Subject: Cantilever welding robot station

Hello,

We build welding stations to order for structural steel shops, about 60 a year, each for one customer. We need a new design of an eight-axis cantilever arc welding robot station: a robot arm carried on a boom over the work, and travelling beside it.

The shops weld H-beams and box columns up to 500 mm deep and 700 mm wide. Please include supports that hold the work 600 to 800 mm above the floor. The torch must reach seams along 7 m, anywhere in a band 1.6 m wide beside the machine. The shop's crane turns the beam over. Some customers will want more length later.

The arm carries 10 kg at an ISO 9409-1-63-4-M6 tool flange. Welding is MIG/MAG at up to 450 A, with enough wire for a full shift. The joints wander by several millimetres, yet the wire must stay within 0.5 mm of the seam. Between seams the station should travel at 7 m/min or more.

It has to fit a 12 m bay, under a crane that clears 4.5 m, and weigh no more than 5.5 t, bolted to a plain floor. Supply is 380 V three-phase, with gas and air, all at one end. It runs two shifts in fume, spatter and grinding dust. The customer provides the fence; we provide an emergency stop at the operator's screen.

We are a plate fabrication shop that also machines bought-in castings. We have no portal mill. Our longest accurate machine is a surface grinder with a 6 m table.

Our factory cost should stay under EUR 60,000 per station, welding set included.

Regards,
Production manager

**Design reasoning**

**What the work asks of eight axes**

Six axes belong to the arm, which leaves two. One must run along the 7 m of seam. The other could lift the arm or move it across.

I hang the arm upside down, its mounting face 3,210 mm above the floor, so that it reaches down past a beam. J2 then sits at 2,630. With the torch flange pointing down, the torch's mouth is 603 below the wrist centre; the wire's short stick-out is left out here. A seam at support height (674) puts the wrist at 1,277; a seam on top of a 500 beam puts it at 1,777. The links from J2 to the wrist add up to 810 + √(240² + 635²) = 1,489, so both heights are reached without a lift.

Crosswise, at the lower height, the wrist gets 150 + √(1,489² − 1,353²) = 770 from J1. The second axis therefore goes across.

| Choice | Taken | Rejected | Why |
|---|---|---|---|
| Eighth axis | cross slide, 2.0 m stroke | lift | A fixed arm at this height covers 2 × 770 = 1.54 m, short of 1.6. A lift widens that by lowering the arm, but must hold up 320 kg (3.1 kN) all the time; the level slide needs 0.9 kN |
| Column | 370 × 440 box, 12 plate | 250 square, 10 wall | Its head's turn over the stroke moves the slide 0.23 mm, against 1.3 mm |
| Rail feet | every 916 | every 1,832 | Tube sags 0.05 mm under a block, against 0.4 mm |
| Arm castings | sand cast | die cast | 60 sets a year pay for patterns, not for dies |

**What tips the carriage**

I estimate that 2.2 t rides on the rail. With the slide at its outer buffer, slide, arm and payload (320 kg) hang 2.03 m out: 6.4 kN m. The boom adds about 3.3, and the arm at full stretch 0.9. Net of the wire drum, some 10 kN m acts on guides 630 apart. Each guide carries 11 kN of weight, and the couple is 16 kN, so the rear guide is pulled up by 5 kN. Wheels on a flat track would lift. Profile guides of size 45 with six flanged blocks hold both ways.

**Keeping the wire still**

Moving the slide end to end changes the column's moment by 3.14 kN × 2.01 m = 6.3 kN m. The column's I is 5.5 × 10⁸ mm⁴, so its head turns 6.3 × 10⁶ × 2,650 / (205,000 × 5.5 × 10⁸) = 0.15 mrad, or 0.23 mm at the slide. The boom, 471 deep at its root and 406 at its tip, bends by hundredths. The column flares to a head 1,260 long, which gives the boom a long seat.

Stiffness alone cannot follow a joint that wanders by millimetres. A laser tracker rides under the torch.

**Accurate seats without a portal mill**

Bed, boom and slide are welded, stress-relieved and straightened before 0.5 mm is ground off their seats. The rail is two 5 m sections, which fit the 6 m table. Each guide lane is 1 mm wider than its guide. A ground shoulder strip alone locates the rear rail guide and both boom guides; the front rail guide has no strip and is set parallel to the rear one. Splice holes at both ends of every bed tube let a customer add length.

**Force and torque, axis by axis**

The payload's centre is taken 100 mm beyond the flange. Link masses are estimates: upper arm 40 kg, elbow with feeder 30, forearm to wrist 12, of which 4 lie beyond J5.

| Axis | Needs | Has, rated |
|---|---|---|
| X | 2.2 t × 2 m/s² + drag = 5.0 kN | 6.37 N m × 40 / 36 mm × 0.92 = 6.5 kN |
| Y | 0.32 t × 2 m/s² + drag = 0.9 kN | 1.27 N m × 40 / 36 mm × 0.92 = 1.3 kN |
| J1 | 102 kg m² × 5 rad/s² = 510 N m | 655 |
| J2 | (40×0.4 + 30×0.85 + 12×1.25 + 10×1.75) × 9.81 = 726 N m | 898 |
| J3 | (30×0.15 + 12×0.5 + 10×0.94) × 9.81 = 195 N m | 409 |
| J4 | 29 N m | 64 |
| J5 | (10×0.256 + 4×0.09) × 9.81 = 29 N m | 29 |
| J6 | 10 kg, 0.1 m off axis = 10 N m | 17 |

J1 to J3 use cycloidal reducers with their own main bearings; J4 to J6 use hollow strain-wave units with crossed-roller bearings. At J2's peak of 2,500 N m the upper arm's middle, about 130 × 77 with 8 mm walls, sees 25 MPa as a plain box, a little more with its rounded corners. Y takes the same 400 W motor as J4; one of 1,000 W would give 3.3 kN, more than three times the need.

**Pieces, materials and processes**

| Family | Material | Process, and what it asks |
|---|---|---|
| Column, boom, slide plates | S355 | laser-cut, the boom's underside also bent, then welded; plates that locate each other |
| Bed tubes, ties, pads | S355 | sawn, welded; guide and rack seats ground |
| Carriage plate | S355, 30 thick | flame-cut; six seats ground in one setting |
| Feet, trestles, most brackets | S235 | cut, then bent or welded |
| Covers, decks, hood | DC01, 2 mm | laser-cut, bent, powder-coated |
| Base, turntable, turret, upper arm | ductile iron | sand cast; 1.5° draft, 3 mm machining stock |
| Elbow, forearm, fork, wrist head | aluminium A356 | sand cast; light, because J2 and J3 carry them |
| Gears; shafts | 16MnCr5; 42CrMo4 | turned; gear teeth hobbed and hardened |
| Cable sleeves | stainless 304 | turned; seals run on them |
| Flat arm covers | aluminium 5052 | laser-cut |

Plate work suits the shop and needs no tooling, which serves the cost target. X and Y share one rack and pinion size.

**Bought parts and welding current**

Servos, reducers, guides, racks, chains, bellows and the welding set are bought. The set gives 500 A with a water-cooled torch. A 150 kg wire drum rides behind the column: at about 8 kg/h a shift uses 64 kg, where a 15 kg spool would last two hours. Weld current returns through its own insulated socket, so none crosses a bearing.

**Cables and hoses**

Supply enters at one rail end. Drives, controller and safety relay stand in a cabinet of their own outside the fence, still to be designed, which feeds the same inlet. A chain on its side, bent to R150 in a covered trough, leads to the carriage; lines rise inside the column, and a second chain serves the slide. The arm's leads pass J1 through a 62 bore. The 28 mm torch cable passes J4 and J6 through bores of 48 and 37. The hoses and wire conduit hang outside in one pack.

**Assembly and service**

1. Level and splice the bed on its jack screws, then fit guides, racks, trough and chain.
2. Bolt on carriage, column and boom. Align column and boom, then ream the dowel holes of each joint through both plates.
3. Fit the slide. Build the arm on the bench and bolt it up from below with four M16.
4. Add the welding set, cables and covers, then set the arm's axes to their zero marks.

The arm is exchanged whole, on a round dowel and a diamond pin. A pump oils the rail blocks; the slide blocks are greased by hand.

**Check against the brief**

| Target | Verdict |
|---|---|
| Eight axes | met |
| Seams along 7 m | met: 8.05 m between limit switches |
| Band 1.6 m | met: 1.84 m beyond the floor pads |
| Work 500 × 700, held at 600–800 | met: trestles 674 high, 840 wide |
| 10 kg, ISO flange | flange met; 10 kg intended while the load's centre is within 100 mm of the flange on its axis, or 80 ahead and 100 aside; J5 sets this, and needs its 45 N m peak to accelerate such a load. Not yet shown: J5 holds 28.6 N m of its 28.8 on an estimated wrist mass, so the wrist must be weighed and the reducer's rating confirmed, or J5's motor and reducer go up a size |
| 450 A, wire for a shift | wire met: 150 kg against 64; current not yet shown: the set gives 500 A, but its duty cycle at 450 A and the heating of the 20 mm weld cables in the chains have to be worked out |
| Wire within 0.5 mm | to be tested, once the errors of tracker, racks and arm have been added up |
| 7 m/min | met: 3,000 rpm / 40 × π × 72 mm = 17 m/min |
| 12 m bay | met: 10.3 m with the console at the end of travel; the controller keeps the arm from swinging out past the rail's end |
| 4.5 m headroom | met: 3.84 m at the Y motor |
| 5.5 t | met by estimate: 4.7 t without the control cabinet; to be weighed |
| More length later | partly met: the bed splices on, but guides and racks stop about 50 mm short of its end, so new end lengths of both are needed, and a longer chain with its cables |
| Supply at one end; plain floor | supply met, at one rail end; the floor takes the rear guide's 5 kN pull through two M16 anchors a pad, and the buyer must still tell us the slab's thickness and concrete |
| Stop at the screen | missed: the button is there, but the safety relay that it opens belongs to the control cabinet, whose circuits, cooling and stopping times have to be worked out |
| Two shifts in dust | to be tested; the lives of guides, reducers and chain cables are still to be calculated |
| EUR 60,000 | not costed; plate work, sand castings and shared racks serve it, but the parts list must be priced before release |

Weak spots, all still open; the remedies for the last three belong to the control cabinet, which is still to be designed, and no station may be shipped without them:

- The wrist's belt and nose covers lie on plain machined faces, so they stop spatter but not a water jet. Fine grinding dust can creep in too, so both need gaskets, and the nose cover also a seal round the turning output; none of these is drawn yet.
- Beside the column, the turntable's rim clears the head plate by 40 mm and its stop lug by 10. The arm itself could strike the column there, so the controller bars that swing. That alone is not enough: the monitor described next must bar it too.
- J2 to J6 have no hard stops; the controller keeps their ranges. A fault in it could drive the arm into people outside the fence. A safety-rated monitor, apart from the controller, therefore reads the safety-rated encoders of all eight axes, and cuts the drives while the arm can still stop short of the fence. No station may be shipped before its stopping distance has been measured at full speed with 10 kg, and the monitor set by it and tried.
- With a brake release fixed in the cabinet, whoever frees a pinned person might not see the arm sink. The key selector and hold-to-run button therefore sit in a hand-held box on a 15 m lead from the cabinet, 5 m longer than the rail: it is used within sight of the arm, and letting go of the button stops the arm.

design.py (build123d, millimetres) builds the pieces and their assembly, and ends with product, the parts list, where each made piece names the folder of its shop programs. Part 1 of 6:

FILE: design.py
"""Eight-axis cantilever arc welding station: floor rail (X), cross slide on a boom (Y) and an inverted six-axis arm."""
import math
from bisect import bisect
from collections import namedtuple
from functools import cache, partial, reduce
from itertools import accumulate

from build123d import *


def grid(us, vs):
    return [(u, v) for u in us for v in vs]


def both(*sizes):
    return sorted(way * size for size in sizes for way in (-1, 1))


def polar(radius, angle, about=(0, 0)):
    return about[0] + radius * math.cos(math.radians(angle)), about[1] + radius * math.sin(math.radians(angle))


def ring(d, count, first=0, about=(0, 0)):
    return [polar(d / 2, first + 360 * k / count, about) for k in range(count)]


def shifted(spots, *origins):
    return [(u + du, v + dv) for du, dv in origins for u, v in spots]


def rack_screws(lengths):
    return [RACK_LENGTH * (k + 0.5) / RACK_HOLES for k in range(RACK_HOLES * lengths)]


def side_by_side(*stacks):
    """The lane of each line from the middle of a cable chain: the stacks lie side by side, and the lines of a stack on each other."""
    def middles(sizes):
        edges = list(accumulate((size + LANE_GAP for size in sizes), initial=0))
        return [(left + right - edges[-1]) / 2 for left, right in zip(edges, edges[1:])]
    stacks = [[stack] if isinstance(stack, str) else stack for stack in stacks]
    return {name: (u, v) for stack, u in zip(stacks, middles(max(map(LINES.get, stack)) for stack in stacks)) for name, v in zip(stack, middles(map(LINES.get, stack)))}


# ---- Standard parts
CLEAR = {3: 3.4, 4: 4.5, 5: 5.5, 6: 6.6, 8: 9, 10: 11, 12: 13.5, 16: 17.5, 20: 22}  # ISO 273, medium
PITCH = {3: 0.5, 4: 0.7, 5: 0.8, 6: 1, 8: 1.25, 10: 1.5, 12: 1.75, 16: 2, 20: 2.5}
HEAD = {3: 5.5, 4: 7, 5: 8.5, 6: 10, 8: 13, 10: 16, 12: 18, 16: 24, 20: 30}  # ISO 4762
HEX_KEY = {3: 2.5, 4: 3, 5: 4, 6: 5, 8: 6, 10: 8, 12: 10, 16: 14, 20: 17}
BUTTON = {3: 5.7, 4: 7.6, 5: 9.5, 6: 10.5, 8: 14, 10: 17.5}  # ISO 7380
SHEET, TRAY = 2, 3  # covers; trays and guards
WASHER = {4: (4.3, 9, 0.8), 5: (5.3, 10, 1), 8: (8.4, 16, 1.6), 12: (13, 24, 2.5)}  # ISO 7089
BRACKET_T, CLOTH, LEAD_IN = 4, 1, 0.5
EDGE_BREAK = 0.3  # ground at 45 degrees on the cut rims of large plates and covers that lie open to the hand (small ones are tumbled)
PRESS, SQUEEZE = 0.03, 0.6  # interference on the diameter: metal; rubber
DIAMOND_TIGHT = 0.01  # on a diamond pin's shank: m6, in a reamed hole
DIAMOND_PLAY = {"e7": 0.03, "d7": 0.05}  # off a diamond pin's head; with lands of a quarter of its diameter it takes twice that either way in the distance of the holes
MILLED_POSITION, JIG_POSITION = 0.05, 0.1  # of its hole in the arm's base and mount, from the round dowel's
JOURNALS, HOUSING, GLUE_GAP = {8: 0.004, 10: 0.01}, 0.02, 0.1  # small ball bearings of clearance C3: shafts k5 and m5, housings G7, so that only the inner ring is tight; play for retaining compound
KEY_RISE, KEYWAY_DEPTH = {3: 1.2, 4: 1.5, 5: 2, 6: 2.5, 8: 3}, {3: 1.4, 4: 1.8, 5: 2.3, 6: 2.8, 8: 3.3}  # DIN 6885 by the key's width: h - t1, and t2
SEAT_STOCK, SHOULDER_STRIP = 0.5, (7.5, 4)
LANE_ROOM = 0.5  # on each side of a guide in its ground lane, so that the shoulder alone locates it
SUNK, END_WASHER = 2.24, {6: (24, 5), 10: (32, 8)}  # ISO 10642 head, in diameters; outside and thickness by the screw

Guide = namedtuple("Guide", "width height screw sink pitch block_width block_height block_length flange_length block_screw block_holes")
X_GUIDE = Guide(45, 38, 12, 17, 105, 120, 60, 139, 97, 12, grid(both(40), both(50)))  # ISO 12090-1 size 45, flanged block
Y_GUIDE = Guide(34, 29, 8, 12, 80, 100, 48, 112, 80, 10, grid(both(31), both(41)))  # ISO 12090-1 size 35, flanged block
RACK_MODULE, RACK_SIDE, RACK_PITCH_LINE, RACK_SINK = 3, 29, 26, 9  # DIN 867 rack, 29 x 29
RACK_TEETH, RACK_HOLES, RACK_SCREW_LINE = 105, 8, 14  # of one length; behind the pitch line
RACK_LENGTH = RACK_TEETH * RACK_MODULE * math.pi

Gear = namedtuple("Gear", "module teeth width bore key")  # key: DIN 6885 width
RACK_PINION = Gear(RACK_MODULE, 24, 30, 25, 8)
J1_PINION, J1_WHEEL = Gear(2, 20, 20, 19, 6), Gear(2, 70, 18, 76, 0)
J4_PINION, J4_WHEEL = Gear(1.5, 30, 13, 14, 5), Gear(1.5, 72, 12, 65, 5)
J6_PINION, J6_WHEEL = Gear(1, 19, 9, 0, 0), Gear(1, 57, 8, 47, 3)
BACKLASH = 0.06  # of the module
PINION_R = RACK_PINION.module * RACK_PINION.teeth / 2

Servo = namedtuple("Servo", "flange pilot circle screw foot shaft reach key stator brake cap watts torque kg")  # IEC 60072 flanges
X_SERVO = Servo(100, 95, 115, 6, 10, 19, 41, 6, 115, 45, 65, 2000, 6.37, 6.5)
J1_SERVO = X_SERVO._replace(cap=30)
J2_SERVO = Servo(130, 110, 145, 8, 12, 22, 45, 6, 105, 42, 38, 2500, 7.96, 9.0)
J3_SERVO = J2_SERVO._replace(stator=95, watts=1500, torque=4.77, kg=7.8)
J4_SERVO = Y_SERVO = Servo(60, 50, 70, 5, 7, 14, 30, 5, 72, 32, 24, 400, 1.27, 1.7)
WRIST_SERVO = Servo(40, 30, 46, 4, 6, 8, 34, 0, 50, 24, 16, 150, 0.48, 0.7)
SERVO_PILOT, INPUT_GEAR = 3, (15, 50, 58)
Planetary = namedtuple("Planetary", "side length nose nose_length circle screw ratio kg")
X_GEARBOX = Planetary(110, 185, 80, 63, 130, 8, 40, 9)
Y_GEARBOX = Planetary(90, 95, 60, 48, 105, 6, 40, 4)

# ---- Cables and hoses by their diameters, and their lanes in the two chains
LINES = {"mains": 21, "return": 20, "weld": 20, "earth": 7, "control": 9, "feeder": 7, "main motors": 21, "wrist motors": 16, "arm encoders": 14, "X motor": 13, "X encoder": 6, "Y motor": 11, "Y encoder": 6,
         "gas": 10, "air": 8, "coolant out": 8, "coolant back": 8, "conduit": 11, "torch": 28, "oil": 4}
LANE_GAP = 2
RAIL_LANES = side_by_side(("gas", "control", "earth", "air", "Y encoder", "X encoder"), ("wrist motors", "Y motor", "X motor", "arm encoders"), ("main motors", "mains", "return"))
RISING_LANES = side_by_side("return", "mains", "gas", "control", "earth", "air", "main motors", "wrist motors", "Y motor", "X motor", "arm encoders", "Y encoder", "X encoder")
BOOM_LANES = side_by_side(("conduit", "gas"), ("weld", "feeder"), ("coolant out", "coolant back"), "wrist motors", "main motors", "arm encoders", ("Y motor", "Y encoder"), "earth")
# The welding lines hang outside the arm as one pack, from a clamp on the slide to the wire feeder
PACK_LANES, PACK_D, PACK_BENDS = {"weld": (0, -6), "conduit": (0, 10), "gas": (11, 5), "feeder": (14, -4), "coolant out": (-10, 5), "coolant back": (-14, -3)}, 38, (200, 300)
GROMMET_BORE, EARTH_SCREW, LUG_T, LUG_END, EARTH_WASHER = 28, 8, 1.6, (24, 0, 4), (15, 8.4, 0.8)

# ---- Rail: sizes from the joint of its two sections
RAIL_X, SECTION = -65, 5000
TUBE_W, TUBE_H, TUBE_WALL, TUBE_Y, TUBE_Z = 120, 180, 8, 325, 30
BED_HALF, BED_TOP = TUBE_Y + TUBE_W / 2, TUBE_Z + TUBE_H
BED_INNER = TUBE_Y - TUBE_W / 2
FEET = both(*(210 + 916 * k for k in range(6)))
FOOT_W, FOOT_OUT, FOOT_TOP, FOOT_T, SOLE_T = 150, 55, 105, 10, 30
FOOT_BOLT, FOOT_JACK, PAD_ANCHORS = (-25, -28), (25, -28), grid(both(92), [-28])
FLOOR_PAD = (220, 110, 20)
SOLE_TOP = FLOOR_PAD[2] + SOLE_T
TIE_W, TIE_H, TIE_WALL, TIE_Z = 100, 60, 5, 48
TROUGH = SECTION / 2
TROUGHS, TROUGH_TIES = both(TROUGH / 2, 3 * TROUGH / 2), (-1040, 0, 1040)
X_CHAIN_W, X_CHAIN_H, X_CHAIN_R, X_CHAIN_Y = 78, 62, 150, -30  # the chain lies on its side, and its thickest cables run outermost, at 8 diameters
X_CHAIN_FIXED, X_CHAIN_LOOP, X_CHAIN_MOVING, X_CHAIN_PLAY, CHAIN_END_T = 125, -2460, -440, 4, 6
X_CHAIN_RUNS, X_CHAIN_EDGES, TROUGH_WALLS, TROUGH_SCREWS, TROUGH_EDGES = ([X_CHAIN_Y + y for y in both(X_CHAIN_R + out)] for out in (0, X_CHAIN_H / 2, X_CHAIN_H / 2 + X_CHAIN_PLAY, 51, 61))  # front, back
TROUGH_Z, CHAIN_SCREWS = TIE_Z + TIE_H, [X_CHAIN_RUNS[0] + y for y in (2, 22)]
X_CHAIN_TOP = TROUGH_Z + SHEET + X_CHAIN_W
DECK_HALF, DECK_TOP, DECK_SLOT, DECK_SHELF = 115, 278, 22, 206
X_PAD_W, X_PAD_T, X_GUIDE_Y, X_GUIDE_LENGTH = 60, 20 - SEAT_STOCK, 315, 9900
X_GUIDE_Z = BED_TOP + X_PAD_T
X_GUIDE_SCREWS = [X_GUIDE.pitch * (k + 0.5) for k in range(47)]
LEDGE_W, LEDGE_H, LEDGE_WALL, LEDGE_TOP = 70, 100, 8, 223
X_RACK_Y, SECTION_RACKS, RACK_PAD_W, RACK_PAD_T = 203, 5, 50, 12 - SEAT_STOCK
LEDGE_LENGTH, RACK_SEAT = round(SECTION_RACKS * RACK_LENGTH), (-RACK_PAD_W, RACK_PITCH_LINE - RACK_SCREW_LINE)
COVER, COVER_GAP = 2000, 2
COVER_LINE = [(-BED_HALF - SHEET, 120), (-BED_HALF - SHEET, 340), (-369, 358), (-300, 358)]
COVER_SCREWS = grid(both(150, 500, 850), (145, 175))
SPLICE, SPLICE_SCREWS = (160, 36, 186, 20), grid(both(26, 60), (70, 150))  # width, bottom, top, thickness
SPLICE_DOWELS = grid(both(43), [110])
END_T, PLUG_T = 12, 15
END_OUTLINE = [(-387, 32), (387, 32), (387, 345), (372, 360), (290, 360), (200, 300), (-200, 300), (-290, 360), (-372, 360), (-387, 345)]
END_SCREWS = grid(both(TUBE_Y), (75, 165))
INLET_Z, INLET, INLET_SCREWS = 205, (76, 76), grid(both(46), both(46))
RETURN_AT, RAIL_EARTHS = (-85, 175), grid((60, 90), [240])
BUFFER_D, BUFFER_LENGTH, BUFFER_SPOTS = 40, 60, grid(both(X_GUIDE_Y), [298])
X_CHAIN_TIE = RAIL_X + TROUGH / 2 + TROUGH_TIES[0]

# ---- Trestles
TRESTLES, TRESTLE_Y = (-3702, 111, 3378), -1314
TRESTLE_L, TRESTLE_W, TRESTLE_H, TRESTLE_LEG, TRESTLE_T = 840, 260, 674, 276, 12
TRESTLE_RIBS, TRESTLE_LEGS, LEG_W, LEG_D = (-385, 0, 385), both(315), 236, 150

# ---- Carriage and column: sizes from the column's centre on the floor
CARRIAGE_X, CARRIAGE_HALF, CARRIAGE_T = (-1150, 560), 376, 30
CARRIAGE_Z = X_GUIDE_Z + X_GUIDE.block_height - SEAT_STOCK
CARRIAGE_TOP = CARRIAGE_Z + CARRIAGE_T
X_BLOCKS = grid((-1000, -400, 400), both(X_GUIDE_Y))
X_BLOCK_SEATS = [((x - 72, x + 72), sorted(math.copysign(edge, y) for edge in (X_GUIDE_Y - X_GUIDE.block_width / 2 - 2, CARRIAGE_HALF + 5))) for x, y in X_BLOCKS]
X_TRAVEL = (RAIL_X - SECTION + BUFFER_LENGTH - CARRIAGE_X[0], RAIL_X + SECTION - BUFFER_LENGTH - CARRIAGE_X[1])
X_DRIVE = (425, X_RACK_Y - PINION_R)
X_PLATE = [(350, -245, 12), (600, -245, 12), (600, 350, 12), (460, 350, 12), (460, 245, 8), (350, 245, 12)]
X_PLATE_T, X_PLATE_SCREWS = 15, grid((375, 525), (-200, 60)) + [(525, 215)]
NIP_HALF, NIP_Y, NIP_FLOOR, NIP_SCREWS = 45, (DECK_HALF + 5, BED_INNER - LEDGE_W - 6), 220, shifted(grid(both(60), (-32, 10)), X_DRIVE)  # the pinion's guard
TOW_X, TOW_T = X_CHAIN_MOVING - 40, 5
TOW_SCREWS, TOW_END_SCREWS = (shifted(grid(both(22), [y]), (TOW_X, 0)) for y in (-32, 100))
CABLE_WAY, OIL_PORT = 200, (305, 150)
COLUMN_X, COLUMN_Y, COLUMN_T, FLANGE_T = 185, 220, 12, 25
COLUMN_Z, NECK_Z, HEAD_Z = CARRIAGE_TOP + FLANGE_T, 2400, 2995
HEAD_X, HEAD_Y, COLUMN_TOP = 220, 630, HEAD_Z + FLANGE_T
FLANGE_X, FLANGE_Y = 260, 290
COLUMN_BOLTS = grid(both(55, 165), both(260)) + grid(both(228), both(60, 180))
COLUMN_DOWELS = [(-232, -262), (232, 262)]
DIAPHRAGMS, DIAPHRAGM_T = (900, 1400, 1900), 8
GUSSET, GUSSET_T, GUSSET_PITCH = [(0, 0), (65, 0), (65, 20), (15, 170), (0, 170)], 10, (110, 120)
BOOM_BOLTS, BOOM_DOWELS = grid(both(162), both(90, 330, 570)), [(-162, -450), (162, 450)]
HATCH, HATCH_AT = (205, 90), (95, 475)  # on the flare, from the middle of its lower edge
PORT, PORT_AT, SLOT, SLOT_AT = (90, 80), (50, 565), (26, 66, 10), (146, 525)
LEAD_WINDOW, LEAD_PORT, CONSOLE_PORT, COLUMN_EARTHS = (160, 240, 30), (40, 1000), (190, 870), grid((60, 90), [760])
STAND_X, STAND_Y, STAND_TOP = (-770, -440), (-254, 74), 450
STAND_FEET, STAND_SCREWS = grid([82], (-200, 20)), grid([35], (-240, 60))
WELDER_X, WELDER_Y, COOLER_TOP, WELDER_TOP = (-780, -362), (-225, 45), 715, 1215
WELDER_SOCKETS = {"mains": (-18, 965), "return": (12, 930), "gas": (15, 1005), "weld": (-18, 1045), "torch gas": (20, 1060), "feeder": (-8, 1092)}
COOLER_PORTS, SOCKET_OUT = {"coolant out": (-105, 490), "coolant back": (-50, 490)}, 14
APRON_X, APRON_HALF, APRON_SCREWS = (-1148, -800), 240, grid((-1100, -850), both(200))
PUMP_X, PUMP_Y, PUMP_TOP, PUMP_SCREWS = (275, 335), (-35, 85), 560, [(305, -50), (305, 100)]
JUNCTION_X, JUNCTION_Y, JUNCTION_TOP, JUNCTION_SCREWS = (-335, -275), (-200, -70), 430, [(-305, -215), (-305, -55)]
X_SWITCH_AT, X_DOGS, X_DOG, X_DOG_TOP, SWITCH_GAP = (-600, -257), (-4390, 3780), (120, 15, 100), 266, 2
DRUM_AT, DRUM_D, DRUM_Z, DRUM_H, DRUM_HOOD = (0, 470), 356, 800, 820, 330
SHELF_HALF, SHELF_END, SHELF_T, SHELF_FOOT, SHELF_SCREWS = 180, 665, 5, 530, grid(both(150), (570, 750))
DRUM_STOP = (120, 35)
STRUT, STRUT_WALL, STRUT_X, STRUT_REACH = 30, 2, both(95), 230
CLEANER_SCREWS, CLEANER_PORT = grid((105, 150), (745, 790)), (40, 950)
CONSOLE_PIVOTS, CONSOLE_Z, KNUCKLE, KNUCKLE_H, KNUCKLE_R = [(225, 150), (545, 150), (710, 315)], 950, 60, 70, 8
LINK, LINK_WALL, CONSOLE_T = (40, 50), 3, 5
WALL_T, WALL_SCREWS = 10, grid((110, 190), (935, 1045))
SCREEN, SCREEN_Z, SCREEN_LEAN, VESA = (375, 305, 28), 120, 8, grid(both(50), (150, 250))  # VESA 100
STOP_BUTTON_AT = (-150, 100)

# ---- Boom
BOOM_X, BOOM_T, BOOM_Y, BOOM_TOP, BOOM_TOP_T = 130, 10, (-2488, 1266), 3516, 15
BOOM_Z, BOOM_TIP_Z, BOOM_TAPER = COLUMN_TOP + FLANGE_T, 3110, (-1760, -700)
BOOM_FOOT = (190, 610)
BOOM_LINE = [(BOOM_Y[0], BOOM_TIP_Z), (BOOM_TAPER[0], BOOM_TIP_Z), (BOOM_TAPER[1], BOOM_Z), (BOOM_Y[1], BOOM_Z)]
ROOT_FRAMES, TIP_FRAMES = (-600, 320, 600, BOOM_Y[1] - BOOM_T), (BOOM_Y[0], -1850, -1200)
CAP_T, CAP_SCREWS = 4, grid(both(100), (3145, 3310, 3475))
Y_MID, Y_GUIDE_LENGTH, Y_PAD_W, Y_PAD_T = sum(BOOM_Y) / 2, 3680, 50, 10 - SEAT_STOCK
Y_RACK_PAD_LENGTH = 3000
Y_GUIDE_SCREWS = both(*(Y_GUIDE.pitch * (k + 0.5) for k in range(23)))
TOP_GUIDE_X, SIDE_GUIDE_Z = 90, 3290
Y_DRIVE_X, Y_RACKS, TAIL_EYE = 25, 3, (60, 35)
Y_RACK_X = Y_DRIVE_X - PINION_R
Y_BUFFERS, Y_BUFFER, Y_BUFFER_Z, Y_BUFFER_SCREWS = (-2227, 1032), (30, 30, 100), 3440, grid([0], both(34))
Y_SWITCHES, Y_SWITCH_Z, Y_SWITCH_SCREWS = (-1700, 680), 3368, grid([0], both(12))
TOP_BELLOWS, SIDE_BELLOWS = (-80, 132, 3596), (3160, 3342, 196)
PLEAT, PLEAT_DEPTH = 30, 14
CHAIN_X, CHAIN_H, CHAIN_Z = (-310, -160), 55, (3322, 3697)
CHAIN_LOOP, CHAIN_FIXED, CHAIN_MOVING, GUARD_LOOP = -1035, -90, -420, -2310
CHAIN_TRAY, CHAIN_TRAY_SCREWS = (-2400, 150), grid(range(-2300, 101, 400), [3385])
BOOM_WINDOW, BOOM_PORT = (200, 70, 25), (200, 3450)
GUARD_SCREWS, CHAIN_END_SCREWS = grid((-275, -195), (-2285, -2255)), grid((-298, -172), [CHAIN_FIXED + 18])
FRAME_T, TOP_BELLOWS_SCREWS, SIDE_BELLOWS_SCREWS = 5, grid((-60, 30, 115), [3586]), grid([186], (3175, 3328))

# ---- Slide: y from its middle
SLIDE_Y, SLIDE_HALF, SLIDE_T, RIB_T = -990, 183, 25, 12
SADDLE_Z, CHEEK_X = (face + Y_PAD_T + Y_GUIDE.block_height - SEAT_STOCK for face in (BOOM_TOP, BOOM_X))
SADDLE_TOP, SADDLE_X, SLIDE_FOOT = SADDLE_Z + SLIDE_T, -60, 3140
MOUNT_Z, MOUNT_X, ARM_X = 3210, 572, 410  # the turntable passes the column's head with 40 to spare
MOUNT_UNDER, MOUNT_TOP = MOUNT_Z - SEAT_STOCK, MOUNT_Z - SEAT_STOCK + SLIDE_T
Y_BLOCK_SEAT = Y_GUIDE.block_width + 4
Y_BLOCKS = both(118)
Y_TRAVEL = (Y_BUFFERS[0] + Y_BUFFER[1] / 2 + SLIDE_HALF - SLIDE_Y, Y_BUFFERS[1] - Y_BUFFER[1] / 2 - SLIDE_HALF - SLIDE_Y)
Y_PLATE, Y_PLATE_T, Y_PLATE_SCREWS = (-52, 104, -70, 70), 15, grid((-36, 88), both(52))
STRIKER_X, STRIKER_Z = CHEEK_X - 45, (3395, 3455)
HOOD_LINE = [(595, 3200), (595, 3520), (455, 3735), (-58, 3735), (-58, SADDLE_TOP + 4)]
HOOD_SCREWS = [(245, 3520), (245, 3270), (492, 3292), (532, 3262)]
HOOD_PORT, SLIDE_EARTH_AT = (60, 3665), (-5, 130)
SHIELD_X, SHIELD_END, SHIELD_Z = 560, 420, (3005, 3315)
PACK_CLAMP, PACK_CLAMP_AT, PACK_CLAMP_SCREWS = (60, 72, 30), (370, 3130), grid(both(27), [0])
PACK_BIGHT = 1250  # the dress pack hangs out behind the elbow, with slack for the arm at full stretch
TOW_WALL, TOW_TOP, TOW_PLATE_SCREWS = 2, CHAIN_Z[1] + 8, grid((-290, -180), [CHAIN_MOVING - 30])
TOW_ARM, TOW_END, TOW_POST_T, TOW_POST_SCREWS = (50, 60), 1195, 6, grid(both(50, 140), [SADDLE_Z + SLIDE_T / 2])

# ---- Arm: each link from its own axis
SHOULDER_OUT, SHOULDER_DOWN, UPPER_ARM, ELBOW_DROP, FOREARM, FLANGE_OUT = 150, 580, 810, 240, 635, 156
DRAFT, STOCK, SPOT_FACE = 1.5, 3, 2
BASE_SIDE, BASE_FLANGE, BASE_D, BASE_H, BASE_WALL, BASE_WEB = 300, 22, 284, 188, 10, (-139, -117)
BASE_BOLTS, BASE_DOWELS, BASE_PORTS = grid(both(125), both(125)), [(-132, 70), (132, -70)], [(-110, 0), (110, 0)]
BOX_HALF, BOX_END, BOX_Z = 85, 235, -104
GASKET_STOCK, GASKET_T = 2, 1.6  # as cut; as squeezed
BASE_RING, J1_RING, RING_SEAT = (236, 3), (J1_SERVO.pilot, 1.5), 0.77  # O-rings: bore, cord; depth of the seat in cords
BOX_SCREWS = grid(both(72), (BOX_Z - 68, BOX_Z, BOX_Z + 68))
SOCKETS, BOARD, BOARD_AT = dict(zip(("arm encoders", "main motors", "wrist motors"), grid((-43, 0, 43), [BOX_Z + 32]))), (100, 46), (0, BOX_Z - 30)
PLUG_SIZES = {32: [SOCKETS["main motors"]], 25: [SOCKETS["arm encoders"], SOCKETS["wrist motors"]]}
STOP_AT, STOP_THREAD, STOP_SLEEVE, STOP_LUG, BOX_FLOOR = (0, 170), 24, (32, 16.5, 20), (22, 180, 30), 3 - BASE_H  # J1 meets its stop at 171 degrees each way
CELL_X, CELL_HOLES = 29.5, both(8.5)  # the cell holder and its fixing holes
BOARD_HOLES, BOARD_T, BOARD_PLUGS = grid(both(45), both(18)), 1.6, (-36, -17, 13, 45)  # plugs: from the drives, to the brakes, from the release selector, to the encoders

Cycloidal = namedtuple("Cycloidal", "d circle screw count flange pilot length out out_circle out_screw out_count bore ratio kg")  # all reducers
J1_REDUCER = Cycloidal(250, 230, 10, 12, 22, 199, 73, 176, 140, 12, 9, 71, 36.75, 19.5)  # RV-100C class
J2_REDUCER = Cycloidal(189, 174, 8, 16, 18, 158, 74, 150, 115, 10, 12, 0, 141, 13.0)  # RV-100N class
J3_REDUCER = Cycloidal(159, 146, 6, 16, 16, 132, 65, 124, 92, 10, 9, 0, 126, 6.3)  # RV-42N class
# The output's mouth is wider than the input shaft's bore: a tube anvil goes through it and backs the shaft while its wheel or pulley is pressed on
StrainWave = namedtuple("StrainWave", "d circle screw count flange pilot depth out rise out_circle out_screw mouth bore shaft tail ratio kg")
J4_REDUCER = StrainWave(142, 130, 5, 12, 18, 115, 18, 110, 9, 90, 6, 63, 55, 65, 36, 30, 3.2)  # size 32, large bore
J5_REDUCER = StrainWave(90, 80, 4, 8, 10, 70, 14, 62, 10, 50, 4, 28, 21, 30, 30, 50, 0.9)  # size 20, hollow
J6_REDUCER = StrainWave(107, 96, 4, 8, 10, 86, 10, 74, 14, 62, 4, 47, 41, 47, 24, 30, 1.3)  # size 25, large bore
J2_RING, J3_RING, CARRIER_RING = (J2_REDUCER.pilot, 1.5), (J3_REDUCER.pilot, 1.5), (60, 2)  # O-rings under the cases and carriers
CARRIER_RING_D = CARRIER_RING[0] + 2 * CARRIER_RING[1]

J1_OUT, J1_SEAT = -135, -195
TABLE_D, TABLE_Z, TABLE_FLOOR = 300, (-256, -190), -243
TABLE_STEP, TABLE_STEP_D, J1_MOTOR_THREAD = TABLE_FLOOR + 3, (106, 118), 10  # outside the wheel's screws the floor is thicker, over the blind holes of motor and dowels
J1_CENTRES = J1_WHEEL.module * (J1_PINION.teeth + J1_WHEEL.teeth) / 2
J1_MOTOR, J1_GEAR_Z, J1_WHEEL_SCREWS = (-J1_CENTRES, 0), -234, ring(90, 6, 30)
TABLE_BOLTS, TABLE_DOWELS = [polar(115, a) for a in range(-90, 91, 30)], [(35, -78), (35, 78)]
TABLE_PORTS, CABLE_BORE, J1_BOLT_ANGLE, J4_BOLT_ANGLE = grid([-52], both(68)), 62, 15, 8
# The arm's harness: diameter and lane of each motor's lead, and of each encoder's
ARM_LEADS = [[(12, -18, 7), (12, -14, -12), (11, -5, 5), (9, 5, 5), (9, -5, -5), (9, 5, -5)], [(6, -10, 14), (6, -19, -3), (6, 1, 12), (6, 11, 0), (6, 0, -11), (6, -12, -1)]]
HARNESS_BEND, WEB_BORE = 42, J1_REDUCER.bore + 5
# It lies loose in the base in one turn, so that J1 twists a metre of it, by 165 degrees at most
HARNESS_LOOP, HARNESS_LOOP_Z, HARNESS_LOOP_BENDS = [(0, 150), (83, 50), (83, -85), (-84, -85), (-84, -2), (6, -2)], -62, (38, 52)
SLEEVE_LANES = [[polar(19, angle) for angle in angles] for angles in ((205, 235), (180, 260))]  # the wrist's leads beside the torch cable in J4
J1_SEAL = (68, 85, 8)  # a radial seal in the base's web runs on the sleeve and shuts the grease room; both faces of the reducer are bedded in flange sealant
J1_SLEEVE_NOSE, BASE_GROMMET_DEPTH = 2, 6  # the nose is tapered to lead the seal's lip on
J1_SLEEVE_D, J1_SLEEVE_Z = J1_SEAL[0], (TABLE_FLOOR - 10, J1_OUT + J1_SEAL[2] + J1_SLEEVE_NOSE)
J2_AT = (-SHOULDER_OUT, -SHOULDER_DOWN)
J2_SEAT, MOTOR_SEAT, CUP_D, CUP_END = -35, 14, 226, 55
J2_MOTOR_SEAT = 16  # the J2 motor's screws lie over the reducer's grease room, and their flat-bottomed holes stay blind
J2_OUT, J3_SEAT, J3_OUT, HUB_X = -75, -32, -65, -110
# Rows of the lofted links: along the link, from and to across it, from and to along the mould's pull, fullness, parting.
TURRET_ROWS = [(240, -140, 140, -38, 137, (2.6, 9), 0), (300, -156, 136, -38, 132, (2.6, 9), 0), (350, -184, 124, -38, 122, (2.6, 8), 0), (390, -208, 66, -38, 70, (3.4, 8), 0),
               (440, -228, 10, -37, 50, (4, 7), 0), (520, -244, -52, -33, 44, (4, 6), 0), (560, -244, -64, -30, 40, (4, 5), 0)]
TURRET_ROOM = [(240, -52, 52, -26, 34, 4, 0), (282, -66, 66, -26, 46, 4, 0), (315, -140, 112, -26, 106, (2.6, 6), 0), (345, -166, 106, -26, 102, (2.6, 6), 0),
               (385, -190, 50, -26, 56, (3.4, 6), 0), (420, -206, 10, -26, 42, (4, 6), 0), (458, -212, -24, -24, 34, 4, 0)]
TURRET_WINDOW, TURRET_PORT, TURRET_HOLDS = (-95, -385), (-150, -425), [(-228, -282), (-204, -326), (-214, -466), (-48, -476)]
LUG = [(-120, -262), (-248, -262, 8), (-248, -316, 12), (-170, -372)]
TURRET_RIB, TURRET_LEDGE = [(0, -250), (98, -250), (44, -470), (0, -470)], (5, -346, -330)
WINDOW_SIZE, WINDOW_X, HARNESS_EXIT, J1_EXITS = (90, 64, 28), (-36, -27), (-84, -395), [(-122, -372), (-122, -398)]
PORT_D, PORT_X, J2_EXITS, J2_VENT = 28, 50, [(4, 0), (-7, 0)], polar(73, 90, J2_AT)
UPPER_PARTING = -84
UPPER_ROWS = [(10, -92, 92, -107, -44, 5, -84), (100, -82, 80, -116, -48, 5, -84), (200, -69, 66, -131, -56, 5, -84), (400, -66, 64, -135, -58, 5, -84), (590, -66, 64, -132, -57, 5, -84), (710, -68, 68, -114, -48, 5, -84), (800, -78, 78, -107, -44, 5, -84)]
UPPER_WALL, UPPER_WINDOWS, HUB_D, SKIRT_X = 8, (-210, -600), (214, 184), -38
CAP_SCREWS_AT = (ring(176, 4, 45), ring(146, 4, 45))
UPPER_BOSSES, EDGE_BOSSES, UPPER_PAD = (-290, -460), ((-76, -305), (74, -380)), (-71, -575)
UPPER_BOSS_D, SIDE_BOSSES = 26, list(zip((22, 22, 44), (*EDGE_BOSSES, UPPER_PAD)))
PAD_HOLES = ring(26, 3, -90, (UPPER_PARTING, UPPER_PAD[1]))
ELBOW_D = 198
NECK_ROWS = [(10, -90, 90, -27, 11, 4, 0), (70, -98, 66, -29, 13, 4, 0), (120, -118, 22, -29, 36, 4, 0), (160, -128, 10, -27, 52, 4, 0)]
GEAR_CASE_ROWS = [(70, -322, -120, -88, 80, (3, 3.6), 0), (150, -322, -120, -88, 80, (3, 3.6), 0)]
SHELL_ROWS = [(-30, -298, -108, -91, 36, (7, 4.5), 0), (40, -316, -110, -92, 36, (7, 4.5), 0), (105, -319, -118, -90, 36, (7, 4), 0)]
SHELL_ROOM, ELBOW_WINDOW = [(-29, -143, 16), (82, -143, 12), (82, -238, 30), (46, -286, 25), (-29, -286, 24)], [(-72, -215, 12), (8, -215, 12), (8, -148, 12), (-72, -148, 12)]
J4_AT, J4_SEAT, J4_FLOOR, J4_MOTOR_Y, ELBOW_END = (0, -ELBOW_DROP), -135, -96, -82, 15
J4_CENTRES, J4_MOTOR_ANGLE, J4_GEAR_Y = J4_WHEEL.module * (J4_PINION.teeth + J4_WHEEL.teeth) / 2, 53, -113
J4_MOTOR = polar(J4_CENTRES, J4_MOTOR_ANGLE, J4_AT)
J4_SEAL, J6_SEAL, J4_SPIGOT = (52, 62, 7), (40, 47, 4), 70  # radial seals, which run on the cable sleeves
ELBOW_PORT, ELBOW_PORT_D, ELBOW_WALL, J3_VENT = (-35, -255), 40, (-36, -29), (6, 0)
J4_PLUG, J4_PLUG_X, ELBOW_HOLDS = (-106, -182), 82, [polar(J4_REDUCER.circle / 2, angle, J4_AT) for angle in (-10, 107)]
FEEDER_BRACKET_SCREWS, FEEDER_TOP, FEEDER_INLET, FEEDER_T, FEEDER_SCREWS = grid((-10, 45), [-126]), -105, 238, 5, grid((0, 70), (110, 210))
FOREARM_Y, FOREARM_D, FOREARM_WALL, FORK_SIDE, FORK_BOLTS = (-137, -415), (154, 142, 132), 6, 138, grid(both(56), both(56))
FOREARM_WEB, FOREARM_BORE, FORK_FLANGE_T, FORK_DOWELS = (J4_SEAT - J4_REDUCER.flange - J4_REDUCER.rise, -174), 118, 18, [(-62, 28), (62, -28)]
FORK_END = FOREARM + FOREARM_Y[1]
FORK_Z, FORK_TOP, FORK_CEILING, FORK_HALF, FORK_HUB, FORK_WALL = -125, -60, -84, 70, 58, 8
J5_SEAT, WRIST_MOTORS = -76, grid(both(41), [167])
MOTOR_PLATE, MOTOR_PLATE_T, MOTOR_PLATE_SCREWS, BELT_ROOM_END = (120, 62), 4, shifted(grid([0], both(18)), (0, WRIST_MOTORS[0][1])), FORK_END - 16
PLUG_WINDOW, PLUG_WINDOWS, WRIST_PLUGS = (26, 56), grid(both(37), [-22]), ((16, 13, 20, 10), (12, 10, 26, 6))  # the motors are plugged in through the fork's end wall
TORCH_WAY, TORCH_WAY_AT, PLUG_NOSE = (34, 64), (0, 13), 5
FORK_COVER_SCREWS = [(0, -54), *grid(both(54), [0]), *grid(both(66), (120, 190))]
J5_BELT_Z, J6_BELT_Z, BELT_W, BELT_T, BELT_PITCH, PULLEY_HALF = -99.5, -112.5, 9, 1.8, 3, 5.5  # HTD 3M
J5_PULLEYS, J6_PULLEYS = (28, 48), (34, 20)  # teeth: motor, joint
PULLEY_HUB, PULLEY_SCREW_Z, SHAFT_FLAT = (16, 6), PULLEY_HALF + 3, WRIST_SERVO.shaft / 2 - 0.5
WRIST_Z, WRIST_SCREW_Z, NOSE_Y, J6_SEAT, J6_FLOOR = -58, -30, -138, -122, -95
WRIST_ROWS = [(-50, -62, -22, -14, 14, 4, 0), (-28, -63, -19, -34, 34, 4, 0), (5, -63, -17, -42, 42, 4, 0), (56, -63, -16, -48, 48, 3.6, 0), (74, -63, 30, -54, 54, 3, 0), (92, -63, 54, -58, 58, 2.7, 0),
              (110, -63, 59, -59, 59, 2.6, 0), (150, -63, 60, -59, 59, 2.6, 0)]
WRIST_BOSS, J6_PLUG, MITRE_PLUG, MITRE_PLUG_X = (24, -92, 72), (0, -104), (-9, -38), 41  # boss: width, back, top
WRIST_SCREWS = [polar(J5_REDUCER.out_circle / 2, a) for a in (0, 45, 135, 180, 225, 315)]
LAY_Z = -J6_WHEEL.module * (J6_PINION.teeth + J6_WHEEL.teeth) / 2
LAY_BEARINGS, CROSS_BEARINGS, J6_GEAR_Y = (-95, -28), (-105, -58), -108
J6_SCREWS = [polar(J6_REDUCER.circle / 2, a) for a in (-55, -10, 30, 70, 110, 150, 190, 235)]
NOSE_SCREWS, LAY_POCKET, SLEEVE_D, WRIST_BORE, J6_ROOM, LAY_LOCK = ring(117, 4, 45), 24, (20, 32), 43, 64, (0, -80)
MITRE_PIN, PULLEY_PIN, SLEEVE_WALL, SLEEVE_COLLAR = 12.5, 3, 2, 2.5
J4_SLEEVE_SEATED, J6_SLEEVE_SEATED, J6_SLEEVE_WALL = 10, 5, 1.5  # the J6 sleeve is light, as J5 carries it
TOOL_D, TOOL_PILOT, TORCH_SCREWS, TOOL_PIN = 80, (40, 6), ring(63, 4, 45), polar(63 / 2, -90)  # ISO 9409-1-63-4-M6: recess 40 H7, pin 6 H7
J6_OUT = J6_SEAT - J6_REDUCER.flange - J6_REDUCER.rise
TOOL_T, TOOL_SCREWS = FLANGE_OUT + J6_OUT, ring(J6_REDUCER.out_circle, 8, 22.5)
TRACKER_T, TRACKER_TILT, TRACKER_AT, TRACKER_SCREWS = 6, 10, (-318, -66), grid(both(15), (-50, -100))
NECK_BEND, NECK_ANGLE, NECK_TIP = -527, 45, 108
# Zero marks: a gauge plate drops into the notches of both links when their axis stands at 0, and the encoder is set there
Mark = namedtuple("Mark", "axis spot angle face into")
MARK_W, MARK_LENGTH, MARK_DEPTH = 6, 10, 3
J1_MARKS = Mark("z", (0, -134), 90, -BASE_H, 1), Mark("z", (0, -144), 90, TABLE_Z[1], -1)
J2_MARKS = Mark("x", polar(109, 0, J2_AT), 0, J2_SEAT, 1), Mark("x", (102, 0), 0, SKIRT_X, -1)
J3_MARKS = Mark("x", (87, -UPPER_ARM), 0, SKIRT_X, -1), Mark("x", (95, 0), 0, J3_SEAT, 1)
J4_MARKS = Mark("y", polar(81, -90, J4_AT), 90, J4_SEAT, 1), Mark("y", (0, -75), 90, FOREARM_Y[0], -1)
J5_MARKS = Mark("z", (0, -56), 90, FORK_TOP, -1), Mark("z", (0, -62), 90, WRIST_Z, 1)
J6_MARKS = Mark("y", (0, 69), 90, NOSE_Y, 1), Mark("z", (0, 43), 90, TOOL_T, -1)


# ---- Features. A spot is (y, z) across x, (x, z) across y and (x, y) across z.
AXES = {"x": Vector(1, 0, 0), "y": Vector(0, 1, 0), "z": Vector(0, 0, 1)}
CUT, KEEP = Mode.SUBTRACT, Mode.INTERSECT


def point(axis, spot, level):
    u, v = spot
    return Vector({"x": (level, u, v), "y": (u, level, v), "z": (u, v, level)}[axis])


def across(axis, level):
    return {"x": Plane.YZ.offset(level), "y": Plane.XZ.offset(-level), "z": Plane.XY.offset(level)}[axis]


def outline(corners):
    """A face through corners (u, v), or (u, v, radius) where they are rounded."""
    spots, turns = [Vector(*c[:2]) for c in corners], []
    for k, (corner, here) in enumerate(zip(corners, spots)):
        back, on = (spots[k - 1] - here).normalized(), (spots[(k + 1) % len(spots)] - here).normalized()
        radius, half = corner[2] if len(corner) > 2 else 0, math.acos(max(-1, back.dot(on))) / 2
        leg = radius / math.tan(half)
        turns.append([here + back * leg, here + (back + on).normalized() * (radius / math.sin(half) - radius), here + on * leg] if radius else [here])
    edges = []
    for turn, following in zip(turns, turns[1:] + turns[:1]):
        edges += [Edge.make_three_point_arc(*turn)] if len(turn) == 3 else []
        edges += [Edge.make_line(turn[-1], following[0])] if (turn[-1] - following[0]).length > 1e-6 else []
    face = Face(Wire(edges))
    return face if face.normal_at().Z > 0 else -face


def frame(u0, u1, v0, v1, radius=0):
    return [(u0, v0, radius), (u1, v0, radius), (u1, v1, radius), (u0, v1, radius)]


def around(spot, size, radius=0):
    return frame(spot[0] - size[0] / 2, spot[0] + size[0] / 2, spot[1] - size[1] / 2, spot[1] + size[1] / 2, radius)


def prism(axis, corners, start, end, mode=Mode.ADD, taper=0):
    with BuildSketch(across(axis, start)) as sketch:
        add(outline(corners))
    return extrude(sketch.sketch, amount=abs(end - start), dir=AXES[axis] * math.copysign(1, end - start), taper=taper, mode=mode)


def block(x, y, z, radius=0, mode=Mode.ADD):
    return prism("z", frame(*x, *y, radius), *z, mode)


def rounds(axis, d, spots, start, end, mode=Mode.ADD):
    with BuildSketch(across(axis, start)) as sketch:
        with Locations(*spots):
            Circle(d / 2)
    return extrude(sketch.sketch, amount=abs(end - start), dir=AXES[axis] * math.copysign(1, end - start), mode=mode)


def holes(axis, d, spots, start, end):
    rounds(axis, d, spots, start, end, CUT)


def slots(axis, d, length, angle, spots, start, end):
    with BuildSketch(across(axis, start)) as sketch:
        with Locations(*spots):
            SlotCenterToCenter(length, d, rotation=angle)
    extrude(sketch.sketch, amount=abs(end - start), dir=AXES[axis] * math.copysign(1, end - start), mode=CUT)


def zero_mark(mark):
    slots(mark.axis, MARK_W, MARK_LENGTH, mark.angle, [mark.spot], mark.face - mark.into, mark.face + mark.into * MARK_DEPTH)


def turned(axis, profile, spot=(0, 0), mode=Mode.ADD):
    """Revolves corners (diameter, level) or (diameter, level, radius) about an axis through the spot."""
    centre, side = point(axis, spot, 0), AXES["y" if axis == "x" else "x"]
    with BuildSketch(Plane(centre, x_dir=side, z_dir=side.cross(AXES[axis]))) as sketch:
        add(outline([(c[0] / 2, *c[1:]) for c in profile]))
    return revolve(sketch.sketch, Axis(centre, AXES[axis]), mode=mode)


def seat(axis, d, spot, mouth, floor):
    """A bore with a lead-in chamfer at its mouth."""
    inward = math.copysign(LEAD_IN, floor - mouth)
    turned(axis, [(0, mouth), (d + 2 * LEAD_IN, mouth), (d, mouth + inward), (d, floor), (0, floor)], spot, CUT)


def folded(axis, line, t, start, end, radius=None):
    """A bent sheet: line is one of its faces, and the metal lies to the left of it."""
    radius, spots = radius or t, [Vector(*p) for p in line]
    ways = [(b - a).normalized() for a, b in zip(spots, spots[1:])]
    face, back = [], []
    for here, before, after in zip(spots, ways[:1] + ways, ways + ways[-1:]):
        turn = before.cross(after).Z
        inner = here + Vector(-(before + after).Y, (before + after).X) * (t / (1 + before.dot(after)))
        near, far = (0, 0) if abs(turn) < 1e-9 else (radius + t, radius) if turn > 0 else (radius, radius + t)
        face.append((here.X, here.Y, near))
        back.append((inner.X, inner.Y, far))
    prism(axis, face + back[::-1], start, end)


def box_tube(axis, spot, size, wall, start, end):
    prism(axis, around(spot, size, 2 * wall), start, end)
    prism(axis, around(spot, (size[0] - 2 * wall, size[1] - 2 * wall), wall), start, end, CUT)


def roof(axis, low, high, pull, parting, reach=400):
    """All that lies between two levels along an axis, narrowing from the parting both ways along the pull: the draft of flat ends."""
    fall, other = reach * math.tan(math.radians(DRAFT)), ({"x", "y", "z"} - {axis, pull}).pop()
    corners = [(parting - reach, low + fall), (parting, low), (parting + reach, low + fall), (parting + reach, high - fall), (parting, high), (parting - reach, high - fall)]
    with BuildPart() as wedge:
        prism(other, corners if pull < axis else [c[::-1] for c in corners], -3 * reach, 3 * reach)
    return wedge.part


def barrel(axis, d, spot, low, parting, high, edge=4):
    """A cast boss along the pull, widest at the parting."""
    narrow = lambda level: d - 2 * abs(level - parting) * math.tan(math.radians(DRAFT))
    turned(axis, [(0, low), (narrow(low), low, edge), (d, parting), (narrow(high), high, edge), (0, high)], spot)


def recess(axis, d, spot, floor, mouth, edge=4):
    """A cast hollow of that diameter at its floor, opening with draft."""
    turned(axis, [(0, floor), (d, floor, edge), (d + 2 * abs(mouth - floor) * math.tan(math.radians(DRAFT + 0.5)), mouth), (0, mouth)], spot, CUT)


def teeth(gear, start):
    """Involute spur teeth, 20 degrees, one tooth on +x."""
    pitch = gear.module * gear.teeth / 2
    base, tip, root = pitch * math.cos(math.radians(20)), pitch + gear.module, pitch - 1.25 * gear.module
    involute = lambda r: math.degrees(math.sqrt((r / base) ** 2 - 1) - math.acos(base / r))
    half = lambda r: math.degrees((math.pi / 2 - BACKLASH) * gear.module / 2 / pitch) + involute(pitch) - involute(max(r, base))
    low, step, edges = max(base, root), 360 / gear.teeth, []
    radii = [low + (tip - low) * (k / 4) ** 1.5 for k in range(5)]
    for k in range(gear.teeth):
        at = lambda r, side: Vector(*polar(r, k * step + side * half(r)))
        edges += [Edge.make_spline([at(r, side) for r in radii]) for side in (-1, 1)]
        edges += [Edge.make_line(at(root, side), at(low, side)) for side in (-1, 1) if low > root]
        edges.append(Edge.make_three_point_arc(at(tip, -1), at(tip, 0), at(tip, 1)))
        edges.append(Edge.make_three_point_arc(at(root, 1), polar(root, (k + 0.5) * step), polar(root, (k + 1) * step - half(root))))
    with BuildSketch(Plane.XY.offset(start)) as sketch:
        add(Face(Wire(edges)))
    extrude(sketch.sketch, amount=gear.width, dir=(0, 0, 1))


def key_top(shaft, width):
    return shaft / 2 + KEYWAY_DEPTH[width]


def key(shaft, width, start, end):
    block((shaft / 2 - 2, shaft / 2 + KEY_RISE[width]), both(width / 2), (start, end))


def keyway(shaft, width, start, end):
    block((0, key_top(shaft, width)), both(width / 2), (start, end), mode=CUT)


# ---- Lofted bodies
def section(x, y0, y1, z0, z1, n, mid, slope):
    """The outline across X at x: y0 to y1 wide at height mid, z0 to z1 high, n its fullness above and below. Both halves lean in from mid by slope."""
    y, half, edges = (y0 + y1) / 2, (y1 - y0) / 2, []
    for high, power in zip((z1 - mid, z0 - mid), n):
        lean = min(slope * abs(high), 0.6 * half)
        turns = [k * math.pi / 400 for k in range(401)]
        rise = [abs(math.sin(t)) ** (2 / power) if 0 < k < 400 else 0 for k, t in enumerate(turns)]
        fine = [Vector(x, y + (half - lean * r) * math.copysign(abs(math.cos(t)) ** (2 / power), math.cos(t)), mid + high * r) for t, r in zip(turns, rise)]
        run = [0, *accumulate((b - a).length for a, b in zip(fine, fine[1:]))]
        spots = [(bisect(run, s := run[-1] * k / 20) - 1, s) for k in range(1, 20)]
        points = [fine[0], *(fine[i] + (fine[i + 1] - fine[i]) * ((s - run[i]) / (run[i + 1] - run[i])) for i, s in spots), fine[-1]]
        ways = [Vector(0, -lean, way * high).normalized() * (run[-1] / 20) for way in (1, -1)]
        edges.append(Edge.make_spline(points, ways, parameters=list(range(21)), scale=False))
    return Wire(edges)


def even(rows, count=14):
    """Rows at even steps, on curves that pass through the given ones and never overshoot them."""
    flat = [(*r[:5], *(r[5] if isinstance(r[5], tuple) else (r[5], r[5])), r[6]) for r in rows]
    steps = [b[0] - a[0] for a, b in zip(flat, flat[1:])]
    rates = [[(v - u) / h for u, v in zip(a, b)] for a, b, h in zip(flat, flat[1:], steps)]
    slopes = [rates[0], *([2 * p * q / (p + q) if p * q > 0 else 0 for p, q in zip(a, b)] for a, b in zip(rates, rates[1:])), rates[-1]]
    out = []
    for i in range(count):
        s, k = i * sum(steps) / (count - 1), 0
        while k < len(steps) - 1 and s > steps[k]:
            s, k = s - steps[k], k + 1
        t, h = s / steps[k], steps[k]
        r = [(1 + 2 * t) * (1 - t) ** 2 * a + t * (1 - t) ** 2 * h * p + t * t * (3 - 2 * t) * b + t * t * (t - 1) * h * q for a, b, p, q in zip(flat[k], flat[k + 1], slopes[k], slopes[k + 1])]
        out.append((*r[:5], (r[5], r[6]), r[7]))
    return out


def lofted(rows, at, wall=0):
    """A smooth drafted solid through the rows, or the room inside it."""
    rows = [(r[0], r[1] + wall, r[2] - wall, r[3] + wall, r[4] - wall, *r[5:]) for r in rows]
    return Solid.make_loft([at * section(*r, math.tan(math.radians(2 * DRAFT))) for r in even(rows)])


DOWNWARD = Plane((0, 0, 0), x_dir=(0, 0, -1), z_dir=(1, 0, 0))  # rows run down, across y, pulled along x
FORWARD = Plane((0, 0, 0), x_dir=(0, -1, 0), z_dir=(-1, 0, 0))  # rows run forward, across z, pulled along x


# ---- Rail
def make_bed_tube():
    """Splice holes at both ends, so that the rail can be lengthened."""
    with BuildPart() as tube:
        box_tube("x", (0, TUBE_Z + TUBE_H / 2), (TUBE_W, TUBE_H), TUBE_WALL, -SECTION / 2, SECTION / 2)
        wall = (-TUBE_W / 2, TUBE_WALL - TUBE_W / 2)
        holes("y", 5, shifted([s for s in COVER_SCREWS if s[0] > 0], *grid([(k * COVER - SECTION) / 2 for k in range(5)], [0])), *wall)
        for d, spots in ((8, SPLICE_SCREWS), (10, SPLICE_DOWELS)):
            holes("y", d, [(x - math.copysign(SECTION / 2, x), z) for x, z in spots], *wall)
    return tube.part


def make_tube_plug():
    with BuildPart() as plug:
        prism("x", around((0, TUBE_Z + TUBE_H / 2), (TUBE_W - 2 * TUBE_WALL, TUBE_H - 2 * TUBE_WALL), TUBE_WALL + 1), -PLUG_T, 0)
        holes("x", 10, [(0, z) for y, z in END_SCREWS if y > 0], -PLUG_T, 0)
    return plug.part


def make_cross_tie():
    with BuildPart() as tie:
        box_tube("y", (0, TIE_Z + TIE_H / 2), (TIE_W, TIE_H), TIE_WALL, -BED_INNER, BED_INNER)
        holes("z", 5, grid([0], TROUGH_SCREWS + CHAIN_SCREWS), TROUGH_Z - TIE_WALL, TROUGH_Z)
    return tie.part


def guide_seat(guide):
    return both(guide.width / 2)


def guide_lane(guide):
    return both(guide.width / 2 + LANE_ROOM)


def pad_bar(ends, width, thick, lane, screw, stations):
    """A welded-on bar; its seat is ground along the lane."""
    with BuildPart() as pad:
        block(ends, both(width / 2), (0, thick + SEAT_STOCK))
        block(ends, lane, (thick, thick + SEAT_STOCK), mode=CUT)
        holes("z", screw, grid(stations, [0]), 0, thick)
    return pad.part

def shoulder_strip(ends, edge, thick):
    """Welded on a pad and ground with its seat: the reference that a guide or rack is pushed against."""
    with BuildPart() as strip:
        block(ends, sorted((edge, edge + math.copysign(SHOULDER_STRIP[0], edge))), (thick + SEAT_STOCK, thick + SEAT_STOCK + SHOULDER_STRIP[1]))
    return strip.part


def make_x_guide_shoulder():
    return shoulder_strip((0, SECTION), guide_seat(X_GUIDE)[0], X_PAD_T)


def make_x_rack_shoulder():
    return shoulder_strip((0, LEDGE_LENGTH), RACK_SEAT[1], RACK_PAD_T)


def make_x_guide_pad():
    return pad_bar((0, SECTION), X_PAD_W, X_PAD_T, guide_lane(X_GUIDE), X_GUIDE.screw, X_GUIDE_SCREWS)


def make_x_rack_pad():
    return pad_bar((0, LEDGE_LENGTH), RACK_PAD_W, RACK_PAD_T, RACK_SEAT, 8, rack_screws(SECTION_RACKS))


def make_rack_ledge():
    with BuildPart() as ledge:
        box_tube("x", (0, -LEDGE_H / 2), (LEDGE_W, LEDGE_H), LEDGE_WALL, 0, LEDGE_LENGTH)
    return ledge.part


def make_foot_sole():
    with BuildPart() as sole:
        block(both(FOOT_W / 2), (-FOOT_OUT, 0), (0, SOLE_T))
        holes("z", CLEAR[12], [FOOT_BOLT], 0, SOLE_T)
        holes("z", 16, [FOOT_JACK], 0, SOLE_T)
    return sole.part


def make_foot_cheek():
    with BuildPart() as cheek:
        prism("x", [(0, SOLE_TOP), (0, FOOT_TOP), (-12, FOOT_TOP), (-FOOT_OUT, SOLE_TOP + 8), (-FOOT_OUT, SOLE_TOP)], *both(FOOT_T / 2))
    return cheek.part


def make_floor_pad():
    """Anchored to the floor; the foot's jack screw stands on it."""
    with BuildPart() as pad:
        prism("z", around((0, -10), FLOOR_PAD[:2], 20), 0, FLOOR_PAD[2])
        holes("z", 12, [FOOT_BOLT], 0, FLOOR_PAD[2])
        holes("z", CLEAR[16], PAD_ANCHORS, 0, FLOOR_PAD[2])  # floor anchors
    return pad.part


def make_splice_plate():
    width, bottom, top, thick = SPLICE
    with BuildPart() as plate:
        prism("y", frame(-width / 2, width / 2, bottom, top, 4), -thick, 0)
        holes("y", CLEAR[8], SPLICE_SCREWS, -thick, 0)
        holes("y", 10, SPLICE_DOWELS, -thick, 0)
    return plate.part


def make_side_cover():
    with BuildPart() as cover:
        folded("x", COVER_LINE[::-1], SHEET, *both((COVER - COVER_GAP) / 2))
        holes("y", CLEAR[5], COVER_SCREWS, -BED_HALF - SHEET, -BED_HALF)
    return cover.part


def make_joint_cover():
    with BuildPart() as cover:
        add(make_side_cover())
        prism("y", frame(*both(SPLICE[0] / 2 + 2), 0, SPLICE[2] + 2, 4), -BED_HALF - SHEET, -BED_HALF, CUT)
    return cover.part


def make_trough_floor():
    with BuildPart() as floor:
        block(both(TROUGH / 2 - 1), TROUGH_EDGES, (0, SHEET))
        holes("z", CLEAR[5], grid(TROUGH_TIES, TROUGH_SCREWS + CHAIN_SCREWS), 0, SHEET)
    return floor.part


def trough_deck(side):
    """Covers half of the trough; its outer wall guides one run of the chain."""
    foot, ridge, (wall, screws, edge) = TROUGH_Z + SHEET, DECK_HALF - SHEET, (abs(pair[side]) for pair in (TROUGH_WALLS, TROUGH_SCREWS, TROUGH_EDGES))
    with BuildPart() as deck:
        folded("x", [(DECK_SLOT, DECK_TOP - SHEET), (ridge, DECK_TOP - SHEET), (ridge, DECK_SHELF), (wall, DECK_SHELF), (wall, foot), (edge, foot)], SHEET, *both(TROUGH / 2 - 1), radius=3)
        holes("z", CLEAR[5], grid(TROUGH_TIES, [screws]), foot, foot + SHEET)
    return deck.part


def make_front_deck():
    return trough_deck(0)


def make_trough_deck():
    return trough_deck(1)


def make_end_plate():
    with BuildPart() as plate:
        prism("x", END_OUTLINE, 0, END_T)
        holes("x", CLEAR[10], END_SCREWS, 0, END_T)
        holes("x", 10, BUFFER_SPOTS, 0, END_T)
    return plate.part


def make_inlet_plate():
    with BuildPart() as plate:
        add(make_end_plate())
        prism("x", around((0, INLET_Z), INLET, 6), 0, END_T, CUT)
        holes("x", 5, shifted(INLET_SCREWS, (0, INLET_Z)), 0, END_T)
        holes("x", 32.5, [RETURN_AT], 0, END_T)
        holes("x", EARTH_SCREW, RAIL_EARTHS, 0, END_T)
    return plate.part


def make_limit_dog():
    with BuildPart() as dog:
        prism("y", frame(*both(X_DOG[0] / 2), X_DOG_TOP - X_DOG[2], X_DOG_TOP, 5), -BED_INNER, X_DOG[1] - BED_INNER)
    return dog.part


# ---- Trestles
def make_trestle_flange():
    with BuildPart() as flange:
        block(both(TRESTLE_W / 2), both(TRESTLE_L / 2), (0, TRESTLE_T))
    return flange.part


def make_trestle_web():
    with BuildPart() as web:
        block(both(TRESTLE_T / 2), both(TRESTLE_L / 2), (TRESTLE_LEG + TRESTLE_T, TRESTLE_H - TRESTLE_T))
    return web.part


def make_trestle_rib():
    inner, outer, low, high = TRESTLE_T / 2, TRESTLE_W / 2 - 8, TRESTLE_LEG + TRESTLE_T, TRESTLE_H - TRESTLE_T
    with BuildPart() as rib:
        prism("y", [(inner + 12, low), (outer, low), (outer, high), (inner + 12, high), (inner, high - 12), (inner, low + 12)], *both(TRESTLE_T / 2))
    return rib.part


def make_leg_flange():
    with BuildPart() as flange:
        block(both(LEG_W / 2), both(TRESTLE_T / 2), (TRESTLE_T, TRESTLE_LEG))
    return flange.part


def make_leg_web():
    with BuildPart() as web:
        block(both(TRESTLE_T / 2), both(LEG_D / 2 - TRESTLE_T), (TRESTLE_T, TRESTLE_LEG))
    return web.part


def make_leg_sole():
    with BuildPart() as sole:
        block(both(LEG_W / 2 + 8), both(LEG_D / 2 + 8), (0, TRESTLE_T))
        holes("z", CLEAR[16], grid(both(75), [0]), 0, TRESTLE_T)  # floor anchors
    return sole.part


# ---- Carriage
def make_carriage_plate():
    through = (CARRIAGE_Z, CARRIAGE_TOP)
    with BuildPart() as plate:
        block(CARRIAGE_X, both(CARRIAGE_HALF), through, 15)
        for x, y in X_BLOCK_SEATS:
            block(x, y, (CARRIAGE_Z, CARRIAGE_Z + SEAT_STOCK), mode=CUT)
        holes("z", CABLE_WAY, [(0, 0)], *through)
        holes("z", X_GEARBOX.nose + 14, [X_DRIVE], *through)
        holes("z", CLEAR[12], shifted(X_GUIDE.block_holes, *X_BLOCKS), *through)
        holes("z", 20, COLUMN_BOLTS, *through)
        holes("z", 16, COLUMN_DOWELS, *through)
        holes("z", 12, X_PLATE_SCREWS, *through)
        holes("z", CLEAR[12], [X_SWITCH_AT], *through)
        holes("z", 25, [OIL_PORT], *through)
        holes("z", 6, NIP_SCREWS, *through)
        holes("z", 8, shifted(STAND_FEET, *grid(STAND_X, [0])), *through)
        holes("z", 6, APRON_SCREWS + PUMP_SCREWS + JUNCTION_SCREWS, *through)
        holes("z", CLEAR[6], TOW_SCREWS, *through)
    return plate.part


def make_x_drive_plate():
    """Its slots set the pinion's backlash."""
    with BuildPart() as plate:
        prism("z", X_PLATE, 0, X_PLATE_T)
        holes("z", X_GEARBOX.nose + 0.04, [X_DRIVE], 0, X_PLATE_T)
        holes("z", X_GEARBOX.screw, ring(X_GEARBOX.circle, 4, 45, X_DRIVE), 0, X_PLATE_T)
        slots("z", CLEAR[12], 6, 90, X_PLATE_SCREWS, 0, X_PLATE_T)
    return plate.part
